**Kick-off: pallet fork attachment for skid steers and loader tractors**

Farms and builders' yards want one attachment that lifts pallets and, with the forks taken off, carries round bales and shunts trailers. We plan 3,000 a year.

**Work**
- The pair lifts 17.8 kN, centred 610 mm ahead of the forks' upright faces. The frame keeps a margin of 1.5 on yield. Each fork bears 3 times its share without permanent set (ISO 2330).
- Drivers press the tips on the ground: 5 kN up at each tip, no permanent set.
- Pallets are 1,200 mm deep. Support at least 1,050 mm, without passing the far side.
- Fork centres adjust from 350 mm or less to 900 mm or more, in steps of at most 55 mm per fork. One person does it in gloves, without tools, with at most 50 N to unlock and both hands free to move the fork.
- The driver looks over it: at most 650 mm high with the forks on the ground.
- Mass at most 152 kg, since it comes off the payload.
- It lives outdoors in mud, rain and frost.

**It must fit**
- The SAE J2513 carrier: 1,130 to 1,143 mm between side guides; lip at 32° and latch surface at 125° to the back plane, 422 mm from the lip's inner crest to the latch surface's break. Loader pins come down 262 or 400 mm either side of centre, through openings 65 and 90 mm wide. No hydraulics.
- A bale spear with a straight 44.45 mm shank and a 12.7 mm cross bolt 70 mm in: 8.9 kN at 610 mm. Two 31.75 mm stabiliser spears, cross-holed 48 mm in.
- A 2 in ball mount (SAE J684) with a 5/8 in pin: 2.2 kN at 250 mm.

We're a general attachment builder. We have machining, sheet and plate work, welding, presses and finishing, and regular suppliers of castings, forgings, heat treatment, mouldings, springs and catalogue hardware.

## Design

## What the loads come to

Heights are above the ground under the forks, depths are behind the forks' rear faces.

- **Lifting:** each fork carries 8.9 kN. Its top pulls the frame forward with 8.9 × 651 / 416 = 14 kN, and its foot presses back as hard.
- **On the carrier:** 17.8 × 766 / 404 = 34 kN pulls on the two lips.
- **Tips pressed down:** 10 kN × 1,316 / 422 / 2 = 16 kN on each loader pin. The pin's taper raises this to an estimated 18 kN.
- **Bale:** the spear's mount has little depth, so its supports see far more than 8.9 kN.

## A low frame around the carrier

The carrier fixes a pocket of 1,140 mm between two side plates. Their tops are at 545 mm, so the height limit leaves 105 mm above them. That is too little to hold back a stacked load, so there is no backrest. An open guard that plugs into the side plates must keep such a load off the driver; its height has to be worked out.

An upper beam and a lower beam join the side plates. Two uprights tie the beams together, and the carrier slides up their rear edges. Lips, uprights and lower beam share one rear plane at 120.65 mm, where the carrier bears.

## Hanging forks between closed ends

| Choice | Option | At the brief's limits | Result |
|---|---|---|---|
| Fork support | Round shaft through eyes | 16.5 kN per fork, 350 mm apart: 66 mm solid S355, 31 kg, and the lips still need a beam | Loses |
| | Hooks on flat rails | Rail and upper beam together weigh 25 kg and carry the lips too | Chosen |
| Upper beam | Open channel, 4.8 mm wall | The bale twists each half with 8.9 kN × 673.5 mm / 2 = 3.0 kN m: over 1,300 MPa | Loses |
| | Closed tube, 101.6 × 63.5 × 4.8 | 3.0 kN m / (2 × 5,680 mm² × 4.8 mm) = 55 MPa | Chosen |
| Fork | Plain S355 bar | 3 times the load needs 54 mm, half as heavy again | Loses |
| | Hardened 42CrMo4 | 35 mm | Chosen |
| Lock | Plunger with a pull ring | One hand must hold it up against 45 N | Loses |
| | Plunger with a cam lever | Stays up by itself | Chosen |

The side plates close the rails' ends, so forks can't slide on from there. They go on at the centre, through a 176 mm gap in the lower rail. The 100 mm bottom hook has 38 mm to spare on each side. A tongue on the lower beam bridges the gap, flush with the rails, and the fork's foot slides across it.

The top rail has 9 notches each side, 46.5 mm apart, from 144 to 516 mm off centre. At 144 mm the whole bottom hook is behind the lower rail, by 6 mm. One notch further in, only part of it would be, and a locked but unloaded fork could swing into the gap.

## Forks sized for three times their load

The shank is 100 × 35 mm. Stress above the heel is 8.9 kN × 627.5 mm / 19,450 mm³, plus 3 MPa of pull: 290 MPa, or 870 MPa at three times. At 45 HRC the steel yields at about 1,250 MPa.

The inside of the heel is worse. With a 20 mm radius and 41 mm of thickness I estimate 380 MPa, or 1,150 MPa at three times. A 30 mm fork would reach about 1,170 MPa in its straight part, and its heel would pass yield. 
Away from the heel the bending falls off, and the fork thins with it. Above the lower beam the shank goes from 35 mm to 18 mm at its top. The blade thins to 18 mm, then to 12 mm at the tip. At three times the load, 300 mm up the shank sees 3 × 2.6 kN m / 12,100 mm³ = 645 MPa, and 300 mm along the blade 3 × 8.9 kN × 310 mm / 13,900 mm³ = 600 MPa. A tip pressed down gives the blade about 315 MPa. With an even shank and a blade of 30 and 22 mm, each fork would weigh 42 kg instead of 33, and the attachment 168 kg.

## A lock that stays open

A spring pushes a 14.9 mm pin 11 mm into a notch. Standing the lever up lifts the pin 13 mm, and a flat on the cam's end rests on the hook and keeps it there. The spring rises from 22 to 45 N. The hand needs at most 45 × 15.7 / 48 = 15 N before friction. The pin only stops sideways travel; the hook carries the weight.

The pin has 0.6 mm of play for paint and dirt. The cam must be greased: dry, I expect it to bind at a friction of about 0.55.

## Holding on to the loader

Each lip is bent from 6.35 mm plate and backed by three ribs. Each latch plate is 12.7 mm thick and leaves a 32 mm strip behind its openings for the loader's pin to pull on.

## Spears and ball mount

The main sleeve sits in two brackets 95 mm apart. The bale loads them with 8.9 × 616 / 95 = 58 kN at the rear and 67 kN at the front. The sleeve ends 8.65 mm before the carrier, so the spear is held by a cross bolt, not a nut behind. Two stabiliser sleeves and the square receiver stand on the lower beam.

## Pieces and how they are made

| Piece | Material | Process | What it asks of the shape |
|---|---|---|---|
| Side plates, top rail, lower beam, ribs, brackets, collar | S355 plate | Laser cut | Stock 6.35, 9.53 or 12.7 mm; most free corners rounded |
| Latch plates | S355 plate | Laser cut, bent | Inside radius of 3 thicknesses |
| Coupler lips | S235 plate | Laser cut, bent | Softer steel for an 8 mm radius; 48 mm flange for the die |
| Upper beam, lower rails, uprights, receiver and its pad | S355 | Sawn; beam and receiver drilled | Stock sections, square ends, a vent in the closed beam |
| Sleeves | S355 tube | Turned, drilled; stabilisers tapped | Through bores, chamfers |
| Forks | 42CrMo4 | Forged, hardened, painted | 5° draft, rounded edges |
| Hooks | S355 | Forged with weld grooves, milled; top hook bored | Draft, open throat |
| Lock pin | 42CrMo4 | Turned, cross drilled, zinc plated | Room for the coat |
| Lock lever | DC01 sheet | Cut, folded, drilled, zinc plated | Holes drilled after folding |
| Lock spring | Stainless steel | Coiled | A shoulder on the pin stops it before it goes solid |

At 6,000 forks a year, forging dies are worth having. Bought parts are two M8 × 35 bolts, two 4 × 18 clevis pins and two E-clips.

## Building it

1. In the jig, start with the lower beam. Add lower rails, latch plates, receiver with pad and collar, stabiliser sleeves and uprights.
2. Add upper beam, lips, ribs, top rail, brackets and main sleeve. Close the ends with the side plates. Weld and powder coat.
3. Weld the hooks to the preheated forks, then harden and paint.
4. Push pin and spring up into each top hook and set the lever over the pin. With the pin raised 13 mm, the clevis pin passes over the top of the shank and through lever and pin. Snap on the E-clip.
5. Hang each fork at the centre and slide it out. Screw in the sleeve bolts.

## Check against the brief

| Target | Verdict |
|---|---|
| 3,000 a year | The processes suit it, but capacity isn't shown: welding hours per frame and cost have to be worked out |
| 17.8 kN, margin 1.5 | **Missed at the notch corners**, which reach yield locally: they need a larger radius, to be worked out. Elsewhere to be tested; estimates: top rail 180 MPa, ribs up to 200, lips 128 |
| Forks at 3 times | To be tested: 1,150 MPa against 1,250 at the heel |
| 5 kN up at each tip | To be tested: latch plates 225 to 316 MPa against 355, by the pin's taper |
| Pallet support | Met: 1,160 mm, over 1,050 and short of the pallet's 1,200 |
| Fork centres | Met: 288 to 1,032 mm for 350 to 900, 46.5 mm steps for 55 |
| Unlocking | Hands free, no tools: met, the cam holds the pin up. Force: about 15 N of the 50 before friction, to be tested in gloves, as only 14 mm of the lever stands past the hook |
| Height | Met without the guard: 559 mm, 612 with a lever up. With it, over 650 mm: may the driver look through its bars? |
| 152 kg | **Missed with the guard**, unless that weighs under 1.5 kg: about 150.5 kg without it, 66 kg of it forks |
| Carrier | Met: 1,140 mm for 1,130 to 1,143, 32°, 125°, 422 mm, both pin positions, no hydraulics |
| Spears | Bores and cross holes met: 45 mm for 44.45 and 32.5 mm for 31.75, crossed 70 and 48 mm in. To be tested: strength, and whether the shanks end before the carrier |
| Ball mount | Opening and pin met: 51.7 mm for 50.8 and 17 mm for 15.9. To be tested: strength, and whether the shank fits in the 54 mm between its pin and the carrier |
| Outdoors | To be tested: whether the lock still moves in mud and frost. Paint will rub off where the hooks bear, so the rails must be greased there |

The pieces weigh 148.5 kg. Weld metal and paint add an estimated 2 kg: 1.3 for some 13 m of 5 mm fillets, 0.5 for the hooks' grooves and 0.3 for the coats. The guard's weight has to be worked out along with its height: whatever exceeds 1.5 kg must be saved elsewhere. Two trade-offs remain. The rails span 441 mm, so standard Class II forks (407 mm) don't fit and spares must come from us. Tapered spears held by a nut don't fit either.

The model that follows has neither the guard nor the rounder notch corners yet. Both hold up its release; the mass with the guard must be settled before the fork dies are cut.

design.py (build123d, millimetres) builds the pieces and their assembly, and ends with product, the parts list, where each made piece names the folder of its shop programs. Its other words: bodies: what moves as one, the first standing still; joins: how the copies of a body hold; joints: a tree, each at 0 in the pose drawn; after: joints that move first; holds_by: the pair that keeps a setting, or hand, or load; stops: copies that meet at the end of a range; followers: pushed along until they touch; springs: their two ends; order: each copy with the way it comes from, and how far; show: about six seconds of the product at work; stands: false if it is held, hung or bolted down; mounted: what a wall, door or bench holds; comes_out: pulls right out; part_of: the larger machine; carries: the load of its use; yearly: how many are made in a year; spec: the ratings, loads, sizes and flows of such a product.

FILE: design.py
"""Skid steer pallet fork attachment, 4,000 lb, with a hitch receiver and bale spear sleeves."""

from math import acos, atan2, degrees, hypot, radians, sin, tan

from build123d import *


# Stock plate
THIN, MEDIUM, THICK = 6.35, 9.53, 12.7

# Frame: y = 0 is the face that the forks lie against, z = 0 the underside of their heels
POCKET = 1140  # between the side plates, for an SAE J2513 loader carrier
SIDE_Z, SIDE_H, SIDE_TOP, SIDE_FOOT, SIDE_R = 33, 512, 149, 198, 20
WINDOWS, WINDOW, WINDOW_R, WINDOW_PITCH, WINDOW_Y, WINDOW_Z = 3, 54, 6, 76, 54, 244
RAIL_TOP, RAIL_H = 505, 113
RAIL_Z = RAIL_TOP - RAIL_H
NOTCH_W, NOTCH_DEPTH, NOTCH_R = 16, 13, 1.5
NOTCH_FIRST, NOTCH_PITCH = 144, 46.5  # the first keeps the whole bottom hook behind the lower rail
NOTCHES = 9
TUBE_W, TUBE_H, TUBE_WALL, TUBE_R = 101.6, 63.5, 4.8, 9.6  # upper beam
VENT_D, VENT_X = 6, 470  # vents and drains the upper beam
LIP_Y = THICK + TUBE_W
COUPLER_Y = LIP_Y + THIN  # the plane that the loader's carrier lies against
BEAM_TOP, BEAM_W = 102, COUPLER_Y - THICK
LOW_RAIL_H, LOW_RAIL_R, LOW_RAIL_GAP = 38.1, 3, 176
LOW_RAIL_L = (POCKET - LOW_RAIL_GAP) / 2
UPRIGHT_X, UPRIGHT_W, UPRIGHT_H = 365, 95.25, RAIL_Z - BEAM_TOP  # the carrier slides up their rear edges, and bears on them

LIP_R, LIP_BEND_Z = 8, 503  # the crest is a brake's bend
LIP_L, LIP_LEG = 400, LIP_BEND_Z - RAIL_Z
LIP_BEND = 148  # steep enough to hook behind the carrier's top edge
LIP_FLANGE = 48  # stays on the shoulder of the brake's die to the end of the bend
RIB_X, RIB_PITCH, RIBS = 240, 130, 3
RIB_FRONT, RIB_REAR, RIB_TOP, RIB_FRONT_R, RIB_REAR_R = 16, 57, 540, 22, 12
RIB_GAP = 0.6  # a rib lies against the lip's front face, and clears the crest by this
RIB_TOE, RIB_TOE_H, RIB_TOE_TIP = 20, 14, 4  # the rib's foot on the upper beam
LATCH_L, LATCH_T, LATCH_LEG, LATCH_FLANGE, LATCH_R, LATCH_BEND = 375, THICK, 56, 72, 38.1, 35
LATCH_OPENINGS = [(262, 65), (400, 90)]  # x and length, for the carrier's pins
OPENING_FRONT, OPENING_REAR, OPENING_R = 14, 40, 6  # before and past the bend
LATCH_X = (POCKET - LATCH_L) / 2
LATCH_Y = COUPLER_Y - (LATCH_R + LATCH_T) * tan(radians(LATCH_BEND / 2))

# Spear mounts
BRACKET_W, BRACKET_EDGE, BRACKET_KNEE, BRACKET_APEX = 324, 15, (91, -42), 184
BRACKET_EDGE_R, BRACKET_KNEE_R, BRACKET_NOSE_R = 12, 120, 46
BRACKET_Y = (3, 98)  # under the top rail, and on the flat of the upper beam
SLEEVE_D, SLEEVE_L, SLEEVE_Y, SLEEVE_DROP, SLEEVE_CHAMFER = 57.15, 111, 1, 91, 1
SLEEVE_PLAY = 0.8  # the sleeve lies on the floor of the brackets' holes
SLEEVE_BORE, CROSS_HOLE, CROSS_HOLE_Y = 45, 13.5, 70  # for a 1-3/4 in pin-on spear and its 1/2 in cross bolt: nothing stands out behind
STAB_D, STAB_MOUTH, STAB_L, STAB_X, STAB_Y, STAB_CHAMFER = 50.8, 44, 96, 229, 68, 0.5
STAB_BORE, STAB_FUNNEL = 32.5, 28  # behind the flared mouth, for a 1-1/4 in stabiliser spear
STAB_WALL = (STAB_D - STAB_BORE) / 2
BOLT_D, BOLT_PITCH, BOLT_L, BOLT_FLATS, BOLT_HEAD = 8, 1.25, 35, 13, 5.3
BOLT_Z = BEAM_TOP + STAB_D - STAB_WALL + BOLT_L  # backed off to the bore; screwed home, it pins a spear by its cross hole

# SAE J684 2 in receiver, for a 5/8 in hitch pin
RECEIVER, RECEIVER_WALL, RECEIVER_R, RECEIVER_L = 63.5, 5.9, 8, 105
HITCH_HOLE, HITCH_HOLE_Y = 17, 51
COLLAR, COLLAR_R = RECEIVER + 2 * THIN, 4
COLLAR_PLAY = 0.8  # the tube lies on the floor of the collar's opening
PAD_L = 88  # fills the height of the collar under the tube
RECEIVER_Y, RECEIVER_Z = COUPLER_Y - RECEIVER_L, BEAM_TOP + COLLAR / 2

# Fork
FORK_W, FORK_H, BLADE_L, EDGE_R, END_R = 100, 559, 1160, 3, 2
FORK_T, HEEL_R = 35, 20
SHANK_T = 18  # at the top: above the lower beam the shank thins from the front
HEEL_UPSET, HEEL_ANGLES = 6, range(0, 91, 15)  # thicker by this in the middle of the bend
BLADE_T, TIP_W, TIP_T, TIP_L = 18, 64, 12, 260  # the underside rises from the heel to the tip
FORK_DRAFT = 5  # forging draft on the narrow sides
FORK_X = NOTCH_FIRST + (NOTCHES - 1) * NOTCH_PITCH

# Forged hooks for this frame's own rails, which stand further apart than a Class II carriage's
HOOK_DRAFT, HOOK_CORNER_R, HOOK_EDGE_R = 5, 5, 3
THROAT, THROAT_R, NOSE_LEAD = THICK + 1.5, 0.762, 1.5
RAMP_L, RAMP_ANGLE = 10, 15  # both ends of the seat ride over the notches
TOP_HOOK_W, TOP_HOOK_D, TOP_NOSE, TOP_BEVEL, HOOK_TOP, HOOK_TOP_STOCK = 68, 34, 12, 16, 39, 3
LOW_HOOK_W = FORK_W
LOW_HOOK_D, LOW_NOSE, LOW_BEVEL, LOW_HOOK_ROOT, LOW_HOOK_SLOPE, LOW_HOOK_PLAY = 28, 14, 12, 28, 35, 2.5
LOW_HOOK_Z = BEAM_TOP - LOW_RAIL_H - LOW_HOOK_PLAY

# Fork lock, greased
LOCK_Y, LOCK_BORE, LOCK_GUIDE, LOCK_STEP, LOCK_DEPTH, LOCK_LIFT = 10, 15.5, 10.5, 6, 11, 13
PIN_HEAD, PIN_TOP, NOSE_CHAMFER, TOP_CHAMFER = 17, 5, 1, 1.5
PIN_PLAY = 0.6  # room for the quench, paint and dirt
PIN_D, PIN_STEM = LOCK_BORE - PIN_PLAY, LOCK_GUIDE - PIN_PLAY  # guided at both ends
LEVER_T, LEVER_R, LEVER_H, LEVER_L, LEVER_GRIP, LEVER_NECK, CAM_R, LEVER_HOLE = 1.9, 1.9, 13, 48, 5, 8, 4, 4.3
LEVER_GAP = LOCK_GUIDE + 1  # its cheeks stand on the hook either side of the guide hole
CAM = LEVER_H / 2 + LOCK_LIFT
PIVOT = LOCK_DEPTH + HOOK_TOP + LEVER_H / 2  # above the pin's nose
PIN_L = PIVOT + PIN_TOP
CLEVIS_D, CLEVIS_L, CLEVIS_GRIP, CLEVIS_HEAD_D, CLEVIS_HEAD, CLEVIS_CHAMFER = 4, 18, 16, 6, 1, 0.5  # the lever's pivot
CLEVIS_HOLE = CLEVIS_D + 0.1  # a slip fit in the lock pin
CLEVIS_Y = LOCK_Y - LEVER_GAP / 2 - LEVER_T  # its head lies between the lever and the shank
CLIP_BORE, CLIP_D, CLIP_T, CLIP_MOUTH, CLIP_GROOVE = 3.2, 7, 0.6, 2.7, 0.65  # DIN 6799
SPRING_D, SPRING_WIRE, SPRING_COILS, SPRING_FREE = 14.5, 1.3, 6, 39
SPRING_L = LOCK_DEPTH + HOOK_TOP - LOCK_STEP - PIN_HEAD
PIN_TRAVEL = LOCK_LIFT + 1
PIN_SEAT, PIN_SEAT_L = 11.4, SPRING_L - PIN_TRAVEL  # centres the spring and stops the pin before it goes solid
PIN_Z = RAIL_TOP - LOCK_DEPTH

SIDES = (-1, 1)
FACING, EDGE_ON, LIP_UP, OVER, MOUTH_DOWN = (90, 0, 0), (90, 90, 0), (-90, 0, 180), (0, 180, 0), (90, 0, -90)
FROM_BASE = (Align.CENTER, Align.CENTER, Align.MIN)


def corners(sketch, *points):
    """The sketch's corners at these points."""
    return [sketch.vertices().sort_by_distance((*point, 0))[0] for point in points]


def make_side_plate():
    with BuildPart() as plate:
        with BuildSketch() as outline:
            Polygon((0, 0), (SIDE_FOOT, 0), (SIDE_TOP, SIDE_H), (0, SIDE_H), align=None)
            fillet(outline.vertices(), SIDE_R)
            with Locations((WINDOW_Y, WINDOW_Z - SIDE_Z)), GridLocations(0, WINDOW_PITCH, 1, WINDOWS):
                RectangleRounded(WINDOW, WINDOW, WINDOW_R, mode=Mode.SUBTRACT)
        extrude(amount=MEDIUM)
    return plate.part


def make_top_rail():
    with BuildPart() as rail:
        with BuildSketch():
            Rectangle(POCKET, RAIL_H, align=(Align.CENTER, Align.MAX))
            middle = (NOTCH_FIRST + FORK_X) / 2
            with Locations((-middle, 0), (middle, 0)), GridLocations(NOTCH_PITCH, 0, NOTCHES, 1):
                RectangleRounded(NOTCH_W, 2 * NOTCH_DEPTH, NOTCH_R, mode=Mode.SUBTRACT)
        extrude(amount=THICK)
    return rail.part


def make_upper_beam():
    with BuildPart() as beam:
        with BuildSketch(Plane.YZ):
            RectangleRounded(TUBE_W, TUBE_H, TUBE_R)
            offset(amount=-TUBE_WALL, mode=Mode.SUBTRACT)
        extrude(amount=POCKET / 2, both=True)
        with Locations((VENT_X, 0, -TUBE_H / 2)):
            Hole(VENT_D / 2, 2 * TUBE_WALL)
    return beam.part


def make_lower_beam():
    """Its tongue locates the lower rails and lies flush with them, to carry a fork across the fitting gap."""
    with BuildPart() as beam:
        with BuildSketch():
            Rectangle(POCKET, BEAM_W, align=(Align.CENTER, Align.MIN))
            Rectangle(LOW_RAIL_GAP, THICK, align=(Align.CENTER, Align.MAX))
        extrude(amount=THICK)
    return beam.part


def make_lower_rail():
    with BuildPart() as rail:
        with BuildSketch(Plane.YZ):
            RectangleRounded(THICK, LOW_RAIL_H, LOW_RAIL_R)
        extrude(amount=LOW_RAIL_L / 2, both=True)
    return rail.part


def make_upright():
    with BuildPart() as upright:
        Box(THIN, UPRIGHT_W, UPRIGHT_H, align=FROM_BASE)
    return upright.part


def bent_plate(length, thickness, leg, radius, angle, flange):
    """A plate whose leg lies on z = 0, and which bends up from y = 0."""
    with BuildPart() as plate:
        with BuildLine(Plane.YZ) as path:
            Line((-leg, 0), (0, 0))
            bend = JernArc((0, 0), (1, 0), radius + thickness, angle)
            PolarLine(bend @ 1, flange, angle)
        with BuildSketch(Plane.XZ.offset(leg)):
            Rectangle(length, thickness, align=(Align.CENTER, Align.MIN))
        sweep(path=path.line)
    return plate.part


def make_coupler_lip():
    return bent_plate(LIP_L, THIN, LIP_LEG, LIP_R, LIP_BEND, LIP_FLANGE)


def make_latch_plate(side):
    """side: -1 left, 1 right. It is fitted upside down; the openings run right through the bend."""
    bend_axis = Pos(0, 0, LATCH_R + LATCH_T)
    on_flange = Plane(bend_axis * Rot(LATCH_BEND, 0, 0) * bend_axis.inverse())
    with BuildPart() as plate:
        add(bent_plate(LATCH_L, LATCH_T, LATCH_LEG, LATCH_R, LATCH_BEND, LATCH_FLANGE))
        for x, length in LATCH_OPENINGS:
            for plane, end, align in (Plane.XY, -OPENING_FRONT, Align.MIN), (on_flange, OPENING_REAR, Align.MAX):
                with BuildSketch(plane), Locations((side * (LATCH_X - x), end)):
                    RectangleRounded(length, abs(end) + LATCH_R / 2 + OPENING_R, OPENING_R, align=(Align.CENTER, align))
                extrude(amount=LATCH_FLANGE, both=True, mode=Mode.SUBTRACT)
    return plate.part


def make_lip_rib():
    """Its throat follows the lip; the origin is the centre of the throat."""
    throat = LIP_R + THIN + RIB_GAP
    front, rear = -throat - RIB_FRONT, -throat + RIB_REAR
    foot, top = RAIL_Z + TUBE_H - LIP_BEND_Z, RIB_TOP - LIP_BEND_Z
    with BuildPart() as rib:
        with BuildSketch() as outline:
            with BuildLine():
                crest = CenterArc((0, 0), throat, 180, -LIP_BEND)
                slope = PolarLine(crest @ 1, LIP_FLANGE, direction=crest % 1)
                tail = PolarLine(slope @ 1, rear - (slope @ 1).X, 180 - LIP_BEND, length_mode=LengthMode.HORIZONTAL)
                Polyline(
                    tail @ 1, (rear, top), (front, top), (front, foot + RIB_TOE_H),
                    (front - RIB_TOE, foot + RIB_TOE_TIP), (front - RIB_TOE, foot), (-throat, foot), crest @ 0)
            make_face()
            fillet(corners(outline, (front, top)), RIB_FRONT_R)
            fillet(corners(outline, (rear, top)), RIB_REAR_R)
        extrude(amount=THIN, dir=(0, 0, 1))
    return rib.part


def make_spear_bracket():
    edge, knee, apex = (BRACKET_W / 2, -BRACKET_EDGE), BRACKET_KNEE, (0, -BRACKET_APEX)
    with BuildPart() as bracket:
        with BuildSketch() as outline:
            Polygon((0, 0), apex, knee, edge, (BRACKET_W / 2, 0), align=None)
            fillet(corners(outline, edge), BRACKET_EDGE_R)
            fillet(corners(outline, knee), BRACKET_KNEE_R)
            mirror(about=Plane.YZ)
            fillet(corners(outline, apex), BRACKET_NOSE_R)
            with Locations((0, SLEEVE_PLAY / 2 - SLEEVE_DROP)):
                Circle((SLEEVE_D + SLEEVE_PLAY) / 2, mode=Mode.SUBTRACT)
        extrude(amount=THIN, dir=(0, 0, 1))
    return bracket.part


def make_main_sleeve():
    """The mouth is at z = 0, the cross hole along y: its bolt goes in from below."""
    with BuildPart() as sleeve:
        with BuildSketch():
            Circle(SLEEVE_D / 2)
            Circle(SLEEVE_BORE / 2, mode=Mode.SUBTRACT)
        extrude(amount=-SLEEVE_L)
        rims = sleeve.edges().filter_by(GeomType.CIRCLE).group_by(SortBy.RADIUS)
        chamfer([*rims[-1], rims[0].sort_by(Axis.Z)[-1]], SLEEVE_CHAMFER)
        with Locations(Location((0, 0, -CROSS_HOLE_Y), (90, 0, 0))):
            Hole(CROSS_HOLE / 2)
    return sleeve.part


def make_stabiliser_sleeve():
    """The mouth is at z = 0, the bolt's thread toward +y."""
    with BuildPart() as sleeve:
        with BuildSketch(Plane.XZ):
            Polygon(
                (STAB_MOUTH / 2, 0), (STAB_BORE / 2, -STAB_FUNNEL), (STAB_BORE / 2, -STAB_L),
                (STAB_D / 2, -STAB_L), (STAB_D / 2, 0), align=None)
        revolve(axis=Axis.Z)
        chamfer(sleeve.edges().filter_by(GeomType.CIRCLE).group_by(SortBy.RADIUS)[-1], STAB_CHAMFER)
        with BuildSketch(Plane.XZ), Locations((0, -STAB_L / 2)):
            Circle(BOLT_D / 2)
        extrude(amount=-STAB_D, mode=Mode.SUBTRACT)
    return sleeve.part


def make_sleeve_bolt():
    with BuildPart() as bolt:
        with BuildSketch():
            RegularPolygon(BOLT_FLATS / 2, 6, major_radius=False)
        extrude(amount=BOLT_HEAD)
        with BuildSketch():
            Circle(BOLT_D / 2)
        extrude(amount=-BOLT_L)
    return bolt.part


def make_receiver():
    with BuildPart() as receiver:
        with BuildSketch(Plane.XZ):
            RectangleRounded(RECEIVER, RECEIVER, RECEIVER_R)
            offset(amount=-RECEIVER_WALL, mode=Mode.SUBTRACT)
        extrude(amount=-RECEIVER_L)
        with Locations(Location((0, HITCH_HOLE_Y, 0), (0, 90, 0))):
            Hole(HITCH_HOLE / 2)
    return receiver.part


def make_receiver_collar():
    with BuildPart() as collar:
        with BuildSketch():
            RectangleRounded(COLLAR, COLLAR, COLLAR_R)
            with Locations((0, COLLAR_PLAY / 2)):
                RectangleRounded(RECEIVER + COLLAR_PLAY, RECEIVER + COLLAR_PLAY, RECEIVER_R, mode=Mode.SUBTRACT)
        extrude(amount=MEDIUM)
    return collar.part


def make_receiver_pad():
    with BuildPart() as pad:
        Box(RECEIVER, PAD_L, THIN, align=FROM_BASE)
    return pad.part


def fork_section(width, thickness):
    """Hangs from the blade's top face."""
    top = width / 2 - thickness * tan(radians(FORK_DRAFT))
    with BuildSketch() as section:
        Polygon((top, 0), (-top, 0), (-width / 2, -thickness), (width / 2, -thickness), align=None)
        fillet(section.vertices(), EDGE_R)
    return section.sketch


def heel_station(angle):
    """Where a section hangs, and how thick it is: 0 at the blade, 90 at the shank."""
    centre = FORK_T + HEEL_R
    return Location((0, -centre, centre), (90 + angle, 0, 0)) * Pos(0, -HEEL_R), FORK_T + HEEL_UPSET * sin(radians(2 * angle)) ** 2


def make_fork():
    """The origin is where the back of the shank meets the level of the heel's underside."""
    root = FORK_T + BLADE_L - TIP_L
    with BuildPart() as fork:
        for place, thickness in map(heel_station, HEEL_ANGLES):
            with BuildSketch(place):
                add(fork_section(FORK_W, thickness))
        loft()
        extrude(fork.faces().sort_by(Axis.Z)[-1], amount=BEAM_TOP - FORK_T - HEEL_R)
        for z, thickness in (BEAM_TOP, FORK_T), (FORK_H, SHANK_T):
            with BuildSketch(Location((0, -thickness, z), (180, 0, 0))):
                add(fork_section(FORK_W, thickness))
        loft()
        for y, thickness in (FORK_T + HEEL_R, FORK_T), (root, BLADE_T):
            with BuildSketch(Plane.XZ.offset(y)), Locations((0, FORK_T)):
                add(fork_section(FORK_W, thickness))
        loft()
        for along in 0, 0.5, 1:
            with BuildSketch(Plane.XZ.offset(root + along * TIP_L)), Locations((0, FORK_T)):
                add(fork_section(FORK_W - along**2 * (FORK_W - TIP_W), BLADE_T - along**2 * (BLADE_T - TIP_T)))
        loft()
        fillet(fork.faces().sort_by(Axis.Y)[0].edges() + fork.faces().sort_by(Axis.Z)[-1].edges(), END_R)
    return fork.part


def hook_forging(width, depth, nose, root, bevel, root_slopes):
    """Widest at y = bevel, where the dies part. Toward the shank, y = 0, its sides close in at 45 deg: the grooves for the welds."""
    draft, back = tan(radians(HOOK_DRAFT)), depth - bevel
    front_slope, back_slope = (tan(radians(slope)) for slope in root_slopes)
    with BuildPart() as forging:
        for y, side, tip, end in (0, bevel, bevel * draft, bevel * front_slope), (bevel, 0, 0, 0), (depth, back * draft, back * draft, back * back_slope):
            with BuildSketch(Plane.XZ.offset(-y)), Locations((0, tip - nose)):
                RectangleRounded(width - 2 * side, nose + root - tip - end, HOOK_CORNER_R - tip, align=(Align.CENTER, Align.MIN))
        loft(ruled=True)
        fillet(forging.faces().sort_by(Axis.Y)[-1].edges(), HOOK_EDGE_R)
    return forging.part


def top_hook_forging():
    return hook_forging(TOP_HOOK_W, TOP_HOOK_D, TOP_NOSE, HOOK_TOP + HOOK_TOP_STOCK, TOP_BEVEL, (HOOK_DRAFT, HOOK_DRAFT))


def bottom_hook_forging():
    return hook_forging(LOW_HOOK_W, LOW_HOOK_D, LOW_NOSE, LOW_HOOK_ROOT, LOW_BEVEL, (45, LOW_HOOK_SLOPE))


def hook_throat(width, nose):
    """The room for the rail, with a ramp at each end of the seat and a lead-in on the nose."""
    flat, end, rise = width / 2 - RAMP_L, width / 2 + RAMP_L, 2 * RAMP_L * tan(radians(RAMP_ANGLE))
    with BuildPart() as throat:
        with BuildSketch(Plane.XZ):
            Polygon((-end, -2 * nose), (end, -2 * nose), (end, rise), (flat, 0), (-flat, 0), (-end, rise), align=None)
        extrude(amount=-THROAT)
        fillet(throat.faces().sort_by(Axis.Y)[-1].edges().sort_by(Axis.Z)[-3:], THROAT_R)
        with BuildSketch(Plane.YZ):
            Polygon((THROAT, NOSE_LEAD - nose), (THROAT, -2 * nose), (THROAT + nose + NOSE_LEAD, -2 * nose), align=None)
        extrude(amount=end, both=True)
    return throat.part


def make_top_hook():
    """The origin is where its seat on the rail meets the shank."""
    with BuildPart() as hook:
        add(top_hook_forging())
        add(hook_throat(TOP_HOOK_W, TOP_NOSE), mode=Mode.SUBTRACT)
        split(bisect_by=Plane.XY.offset(HOOK_TOP), keep=Keep.BOTTOM)
        with Locations(Location((0, LOCK_Y, -TOP_NOSE), OVER)):
            CounterBoreHole(LOCK_GUIDE / 2, LOCK_BORE / 2, TOP_NOSE + HOOK_TOP - LOCK_STEP)
    return hook.part


def make_bottom_hook():
    """Drawn like the top hook, and fitted nose up."""
    with BuildPart() as hook:
        add(bottom_hook_forging())
        add(hook_throat(LOW_HOOK_W, LOW_NOSE), mode=Mode.SUBTRACT)
    return hook.part


def make_lock_pin():
    with BuildPart() as pin:
        Cylinder(PIN_D / 2, PIN_HEAD, align=FROM_BASE)
        Cylinder(PIN_SEAT / 2, PIN_HEAD + PIN_SEAT_L, align=FROM_BASE)
        Cylinder(PIN_STEM / 2, PIN_L, align=FROM_BASE)
        chamfer(pin.edges().sort_by(Axis.Z)[0], NOSE_CHAMFER)
        chamfer(pin.edges().sort_by(Axis.Z)[-1], TOP_CHAMFER)
        with Locations(Location((0, 0, PIVOT), (90, 0, 0))):
            Hole(CLEVIS_HOLE / 2)
    return pin.part

def lever_cheek(top):
    """The lever seen from the side, up to that height: the cam lies left of the pivot, the grip right."""
    foot, under = -LEVER_H / 2, LEVER_H / 2 - LEVER_GRIP
    bends = (-CAM, foot), (LEVER_NECK, foot), (LEVER_NECK + under - foot, under)
    with BuildSketch() as cheek:
        Polygon(*bends, (LEVER_L, under), (LEVER_L, top), (-CAM, top), align=None)
        fillet(corners(cheek, *bends), CAM_R)
        fillet(corners(cheek, (LEVER_L, under)), LEVER_R)
    return cheek.sketch


def make_lock_lever():
    """A channel astride the pin. Laid flat it lets the pin down and roofs its hole; stood on its end it holds the pin up."""
    top = LEVER_H / 2 + LEVER_T
    with BuildPart() as lever:
        with BuildSketch(Plane.YZ.offset(-CAM)):
            with Locations((0, top)):
                RectangleRounded(LEVER_GAP + 2 * LEVER_T, 2 * LEVER_H, LEVER_R + LEVER_T, align=(Align.CENTER, Align.MAX))
            offset(amount=-LEVER_T, mode=Mode.SUBTRACT)
        extrude(amount=CAM + LEVER_L)
        with BuildSketch(Plane.XZ):
            add(lever_cheek(top + LEVER_T))
            Circle(LEVER_HOLE / 2, mode=Mode.SUBTRACT)
        extrude(amount=LEVER_GAP, both=True, mode=Mode.INTERSECT)
    return lever.part


def make_lock_spring():
    with BuildPart() as spring:
        with BuildSketch():
            Circle(SPRING_D / 2)
            Circle(SPRING_D / 2 - SPRING_WIRE, mode=Mode.SUBTRACT)
        extrude(amount=SPRING_L)
    return spring.part

def make_clevis_pin():
    """The origin is under the head; the shank points to -z."""
    with BuildPart() as pin:
        Cylinder(CLEVIS_HEAD_D / 2, CLEVIS_HEAD, align=FROM_BASE)
        with BuildSketch():
            Circle(CLEVIS_D / 2)
        extrude(amount=-CLEVIS_L)
        ends = pin.edges().filter_by(GeomType.CIRCLE).sort_by(Axis.Z)
        chamfer([ends[0], ends[-1]], CLEVIS_CHAMFER)
        with BuildSketch(Plane.XY.offset(-CLEVIS_GRIP)):
            Circle(CLEVIS_D)
            Circle(CLIP_BORE / 2, mode=Mode.SUBTRACT)
        extrude(amount=-CLIP_GROOVE, mode=Mode.SUBTRACT)
    return pin.part


def make_e_clip():
    with BuildPart() as clip:
        with BuildSketch():
            Circle(CLIP_D / 2)
            Circle(CLIP_BORE / 2, mode=Mode.SUBTRACT)
            Rectangle(CLIP_D, CLIP_MOUTH, align=(Align.MIN, Align.CENTER), mode=Mode.SUBTRACT)
        extrude(amount=CLIP_T)
    return clip.part


if __name__ == "__main__":
    side_plate, lower_rail, upright = make_side_plate(), make_lower_rail(), make_upright()
    lip, rib, bracket = make_coupler_lip(), make_lip_rib(), make_spear_bracket()
    stabiliser, bolt = make_stabiliser_sleeve(), make_sleeve_bolt()
    fork, top_hook, bottom_hook = make_fork(), make_top_hook(), make_bottom_hook()
    lock_pin, lever, spring = make_lock_pin(), make_lock_lever(), make_lock_spring()
    clevis_pin, clip = make_clevis_pin(), make_e_clip()
    rib_xs = sorted(s * (RIB_X + k * RIB_PITCH) for s in SIDES for k in range(RIBS))
    assembly = Compound(children=[
        *[Location((s * (POCKET + MEDIUM) / 2 - MEDIUM / 2, 0, SIDE_Z), EDGE_ON) * side_plate for s in SIDES],  # Side plate
        Location((0, THICK, RAIL_TOP), FACING) * make_top_rail(),  # Top rail-1
        Location((0, THICK + TUBE_W / 2, RAIL_Z + TUBE_H / 2)) * make_upper_beam(),  # Upper beam-1
        Location((0, THICK, BEAM_TOP - THICK)) * make_lower_beam(),  # Lower beam-1
        *[Location((s * (POCKET - LOW_RAIL_L) / 2, THICK / 2, BEAM_TOP - LOW_RAIL_H / 2)) * lower_rail for s in SIDES],  # Lower rail
        *[Location((s * UPRIGHT_X, COUPLER_Y - UPRIGHT_W / 2, BEAM_TOP)) * upright for s in SIDES],  # Upright
        *[Location((s * (POCKET - LIP_L) / 2, LIP_Y, LIP_BEND_Z), LIP_UP) * lip for s in SIDES],  # Coupler lip
        *[Location((x - THIN / 2, COUPLER_Y + LIP_R + RIB_GAP, LIP_BEND_Z), EDGE_ON) * rib for x in rib_xs],  # Lip rib
        Location((-LATCH_X, LATCH_Y, BEAM_TOP - THICK), OVER) * make_latch_plate(-1),  # Left latch plate-1
        Location((LATCH_X, LATCH_Y, BEAM_TOP - THICK), OVER) * make_latch_plate(1),  # Right latch plate-1
        *[Location((0, y + THIN, RAIL_Z), FACING) * bracket for y in BRACKET_Y],  # Spear bracket
        Location((0, SLEEVE_Y, RAIL_Z - SLEEVE_DROP), FACING) * make_main_sleeve(),  # Main sleeve-1
        *[Location((s * STAB_X, STAB_Y - STAB_L / 2, BEAM_TOP + STAB_D / 2), FACING) * stabiliser for s in SIDES],  # Stabiliser sleeve
        *[Location((s * STAB_X, STAB_Y, BOLT_Z)) * bolt for s in SIDES],  # Sleeve bolt
        Location((0, RECEIVER_Y + MEDIUM + PAD_L / 2, BEAM_TOP)) * make_receiver_pad(),  # Receiver pad-1
        Location((0, RECEIVER_Y, RECEIVER_Z)) * make_receiver(),  # Receiver-1
        Location((0, RECEIVER_Y + MEDIUM, RECEIVER_Z), FACING) * make_receiver_collar(),  # Receiver collar-1
        *[Location((s * FORK_X, 0, 0)) * fork for s in SIDES],  # Fork
        *[Location((s * FORK_X, 0, RAIL_TOP)) * top_hook for s in SIDES],  # Top hook
        *[Location((s * FORK_X, 0, LOW_HOOK_Z), OVER) * bottom_hook for s in SIDES],  # Bottom hook
        *[Location((s * FORK_X, LOCK_Y, PIN_Z)) * lock_pin for s in SIDES],  # Lock pin
        *[Location((s * FORK_X, LOCK_Y, PIN_Z + PIN_HEAD)) * spring for s in SIDES],  # Lock spring
        *[Location((s * FORK_X, LOCK_Y, PIN_Z + PIVOT)) * lever for s in SIDES],  # Lock lever
        *[Location((s * FORK_X, CLEVIS_Y, PIN_Z + PIVOT), FACING) * clevis_pin for s in SIDES],  # Clevis pin
        *[Location((s * FORK_X, CLEVIS_Y + CLEVIS_GRIP + CLIP_T, PIN_Z + PIVOT), MOUTH_DOWN) * clip for s in SIDES],  # E-clip
    ])


def made(name, material, finish="black paint"):
    return name, {"folder": name.lower().replace(" ", "_"), "material": material, "finish": finish}


def welds(piece, *others):
    # MIG. Frame: fillets of 4 to 6 mm, dressed flush where the forks slide over them. Hooks: their grooves are filled
    # in several passes, and the top hook's are capped with 8 mm fillets; its top stays clear for the lock. No bead is drawn
    return [[piece, other, "weld"] for other in others]


def put(copy, way, travel=150):
    return {"put": [copy], "from": way, "travel": travel}


S235, S355 = "mild steel S235", "structural steel S355"
UP, DOWN, FRONT, REAR = [0, 0, 1], [0, 0, -1], [0, -1, 0], [0, 1, 0]
HANDS = [(1, -1, "left"), (2, 1, "right")]  # copy number, side, name
FORK_OUT = POCKET / 2 - LOW_HOOK_W / 2 - FORK_X  # until the bottom hook meets the side plate, or its weld bead just before
FORK_IN = 2 * FORK_X - LOW_HOOK_W  # until the two bottom hooks meet
LEVER_UP = degrees(atan2(LEVER_H / 2, CAM) + acos(PIN_STEM / 2 / hypot(LEVER_H / 2, CAM)))  # just past upright its web meets the pin
LEVER_RANGE = [-31, LEVER_UP]  # locked at 0, free at 90; forced below 0, it prises the pin up to its stop
BOLT_RANGE = [360 * (STAB_WALL - BOLT_L) / BOLT_PITCH, 360 * STAB_WALL / BOLT_PITCH]
RATED_LOAD, LOAD_CENTRE = 17800, 610
BALE_LOAD, TONGUE_LOAD = 8900, 2200
BALL_REACH, TIP_LOAD = 250, 5000  # a ball mount's overhang; a tip pressed on the ground

FRAME_ORDER = [
    {"put": ["Lower beam-1"]},
    *[put(f"Lower rail-{n}", FRONT) for n in (1, 2)],
    put("Left latch plate-1", DOWN), put("Right latch plate-1", DOWN),
    put("Receiver pad-1", UP), put("Receiver-1", UP), put("Receiver collar-1", FRONT),
    *[put(f"{piece}-{n}", UP) for piece in ("Stabiliser sleeve", "Upright") for n in (1, 2)],
    put("Upper beam-1", UP),
    *[put(f"Coupler lip-{n}", REAR) for n in (1, 2)],
    *[put(f"Lip rib-{k + 1}", UP) for k in range(2 * RIBS)],
    put("Top rail-1", FRONT),
    put("Spear bracket-1", FRONT), put("Spear bracket-2", REAR), put("Main sleeve-1", FRONT),
    *[put(f"Side plate-{n}", [s, 0, 0]) for n, s, hand in HANDS],
]


def plunger_group(n, hand):
    return {"group": f"{hand} plunger", "steps": [{"put": [f"Lock pin-{n}"]}, put(f"Lock spring-{n}", UP, 60)]}


def fork_group(n, hand):
    # The lock goes into the welded, hardened and painted fork. Pushed up against its spring, it takes the clevis pin over the top of the shank
    lowered = {f"{piece}-{n}": [0, 0, -LOCK_LIFT] for piece in ("Fork", "Top hook", "Bottom hook")}
    return {"group": f"{hand} fork", "steps": [
        {"put": [f"Fork-{n}"]}, put(f"Top hook-{n}", REAR), put(f"Bottom hook-{n}", REAR),
        put(f"@{hand} plunger", DOWN, 80), put(f"Lock lever-{n}", UP, 40),
        {**put(f"Clevis pin-{n}", FRONT, 60), "aside": lowered}, put(f"E-clip-{n}", UP, 20)]}


def hook_on(frame, n, side):
    return {"put": [frame], "path": [[side * FORK_X, 0, 0], [0, 0, -TOP_NOSE - 1], [0, 150, 0]],
            "aside": {f"{piece}-{n}": [0, 0, LOCK_LIFT] for piece in ("Lock pin", "Clevis pin", "E-clip", "Lock lever")}}


product = {
    "name": "Skid steer pallet fork attachment",
    "yearly": 3000,
    "pieces": dict([
        *[made(name, S355) for name in (
            "Side plate", "Top rail", "Upper beam", "Lower beam", "Lower rail", "Upright", "Lip rib", "Spear bracket", "Main sleeve",
            "Stabiliser sleeve", "Receiver", "Receiver collar", "Receiver pad", "Left latch plate", "Right latch plate", "Top hook", "Bottom hook")],
        made("Coupler lip", S235),
        made("Fork", "alloy steel 42CrMo4"),
        made("Lock pin", "alloy steel 42CrMo4", "zinc steel"),  # bar as sold, about 30 HRC
        made("Lock lever", "steel DC01", "zinc steel"),
        made("Lock spring", "stainless steel 304", "stainless steel"),
        ("Sleeve bolt", {"bought": f"ISO4017 M{BOLT_D}x{BOLT_L}", "finish": "zinc steel"}),
        ("Clevis pin", {"bought": f"grooved clevis pin {CLEVIS_D} x {CLEVIS_L}", "material": "free-cutting steel 11SMnPb30", "finish": "zinc steel"}),
        ("E-clip", {"bought": f"DIN6799 {CLIP_BORE}", "finish": "stainless steel"}),
    ]),
    "bodies": {
        "frame": ["Upper beam-1"],
        **{f"{hand} fork": [f"Fork-{n}", f"Top hook-{n}", f"Bottom hook-{n}", f"Lock spring-{n}"] for n, s, hand in HANDS},
        **{f"{hand} pin": [f"Lock pin-{n}", f"Clevis pin-{n}", f"E-clip-{n}"] for n, s, hand in HANDS},
        **{f"{hand} lever": [f"Lock lever-{n}"] for n, s, hand in HANDS},
        **{f"{hand} bolt": [f"Sleeve bolt-{n}"] for n, s, hand in HANDS},
    },
    "joins": [
        *welds("Top rail-1", "Upper beam-1", "Spear bracket-1"),
        *welds("Spear bracket-2", "Upper beam-1"),
        *welds("Main sleeve-1", "Spear bracket-1", "Spear bracket-2"),
        *welds("Receiver-1", "Receiver collar-1", "Receiver pad-1"),
        *welds("Lower beam-1", "Receiver collar-1", "Receiver pad-1"),
        *[join for n, s, hand in HANDS for join in (
            *welds(f"Side plate-{n}", "Top rail-1", "Upper beam-1", "Lower beam-1", f"Lower rail-{n}", f"Coupler lip-{n}", f"{hand.title()} latch plate-1"),
            *welds("Lower beam-1", f"Lower rail-{n}", f"Upright-{n}", f"Stabiliser sleeve-{n}", f"{hand.title()} latch plate-1"),
            *welds("Upper beam-1", f"Upright-{n}", f"Coupler lip-{n}"),
            *welds(f"Fork-{n}", f"Top hook-{n}", f"Bottom hook-{n}"),
            [f"E-clip-{n}", f"Clevis pin-{n}", "snap"])],
        *[join for k in range(2 * RIBS) for join in welds(f"Lip rib-{k + 1}", f"Coupler lip-{k // RIBS + 1}", "Upper beam-1")],
    ],
    "joints": [joint for n, s, hand in HANDS for joint in (
        # Over the centre gap a fork also lifts off the rail
        {"name": f"{hand} fork", "type": "slide", "on": "frame", "moves": f"{hand} fork", "at": [s * FORK_X, THICK / 2, RAIL_TOP], "axis": [-s, 0, 0],
         "range": [-FORK_OUT, FORK_IN], "after": {f"{hand} lever": 90}, "holds_by": [f"Lock pin-{n}", "Top rail-1"]},
        # The round pin can also turn in its bore until the lever meets the shank
        {"name": f"{hand} pin", "type": "slide", "on": f"{hand} fork", "moves": f"{hand} pin", "at": [s * FORK_X, LOCK_Y, RAIL_TOP], "axis": UP,
         "range": [0, PIN_TRAVEL]},
        {"name": f"{hand} lever", "type": "hinge", "on": f"{hand} pin", "moves": f"{hand} lever", "at": [s * FORK_X, LOCK_Y, PIN_Z + PIVOT], "axis": FRONT,
         "range": LEVER_RANGE, "holds_by": [f"Lock lever-{n}", f"Top hook-{n}"]},
        {"name": f"{hand} bolt", "type": "screw", "on": "frame", "moves": f"{hand} bolt", "at": [s * STAB_X, STAB_Y, BOLT_Z], "axis": UP,
         "pitch": BOLT_PITCH, "range": BOLT_RANGE, "comes_out": True})],
    "stops": [stop for n, s, hand in HANDS for stop in (
        {"joint": f"{hand} fork", "at": -FORK_OUT, "between": [f"Bottom hook-{n}", f"Side plate-{n}"]},
        {"joint": f"{hand} lever", "at": LEVER_UP, "between": [f"Lock lever-{n}", f"Lock pin-{n}"]},
        {"joint": f"{hand} fork", "at": FORK_IN, "between": [f"Bottom hook-{n}", f"Bottom hook-{3 - n}"]})],
    "followers": [{"joint": f"{hand} pin", "between": [f"Lock lever-{n}", f"Top hook-{n}"], "toward": -1} for n, s, hand in HANDS],
    "springs": [
        {"copy": f"Lock spring-{n}", "from": [f"{hand} pin", [s * FORK_X, LOCK_Y, PIN_Z + PIN_HEAD]],
         "to": [f"{hand} fork", [s * FORK_X, LOCK_Y, PIN_Z + PIN_HEAD + SPRING_L]]} for n, s, hand in HANDS],
    "order": [
        {"group": "frame", "steps": FRAME_ORDER},
        *[group(n, hand) for n, s, hand in HANDS for group in (plunger_group, fork_group)],
        {"group": "frame with left fork", "steps": [{"put": ["@left fork"]}, hook_on("@frame", 1, -1)]},
        {"put": ["@right fork"]},
        hook_on("@frame with left fork", 2, 1),
        *[put(f"Sleeve bolt-{n}", UP, 40) for n in (1, 2)],
    ],
    "show": [
        {"move": {"left lever": 90, "right lever": 90}, "seconds": 0.8},
        {"move": {"left fork": 7 * NOTCH_PITCH, "right fork": 7 * NOTCH_PITCH}, "seconds": 1.6},
        {"move": {"left lever": 0, "right lever": 0}, "seconds": 0.8},
        {"move": {"left lever": 90, "right lever": 90}, "seconds": 0.8},
        {"move": {"left fork": 0, "right fork": 0}, "seconds": 1.6},
        {"move": {"left lever": 0, "right lever": 0}, "seconds": 0.8},
    ],
    # At work it hangs on the loader's carrier, which also bears on the uprights and lower beam and is pinned
    # through the latch plates; parked, it stands on its blades
    "stands": False,
    "part_of": "skid steer loader",
    "mounted": ["Coupler lip-1", "Coupler lip-2"],
    "carries": [{"on": ["Fork-1", "Fork-2"], "newtons": RATED_LOAD}],
    "spec": {
        "size": [POCKET + 2 * MEDIUM, FORK_T + BLADE_L + SIDE_FOOT, FORK_H],
        "grams": 152000,
        "loads": [
            *[{"on": f"Fork-{n}", "newtons": RATED_LOAD / 2, "way": DOWN, "at": [s * FORK_X, -FORK_T - LOAD_CENTRE, FORK_T]} for n, s, hand in HANDS],
            {"on": "Fork-1", "newtons": TIP_LOAD, "way": UP, "at": [-FORK_X, -FORK_T - BLADE_L, FORK_T - TIP_T]},
            {"on": "Main sleeve-1", "newtons": BALE_LOAD, "way": DOWN, "at": [0, -LOAD_CENTRE, RAIL_Z - SLEEVE_DROP]},
            {"on": "Receiver-1", "newtons": TONGUE_LOAD, "way": DOWN, "at": [0, RECEIVER_Y - BALL_REACH, RECEIVER_Z]},
        ],
    },
}
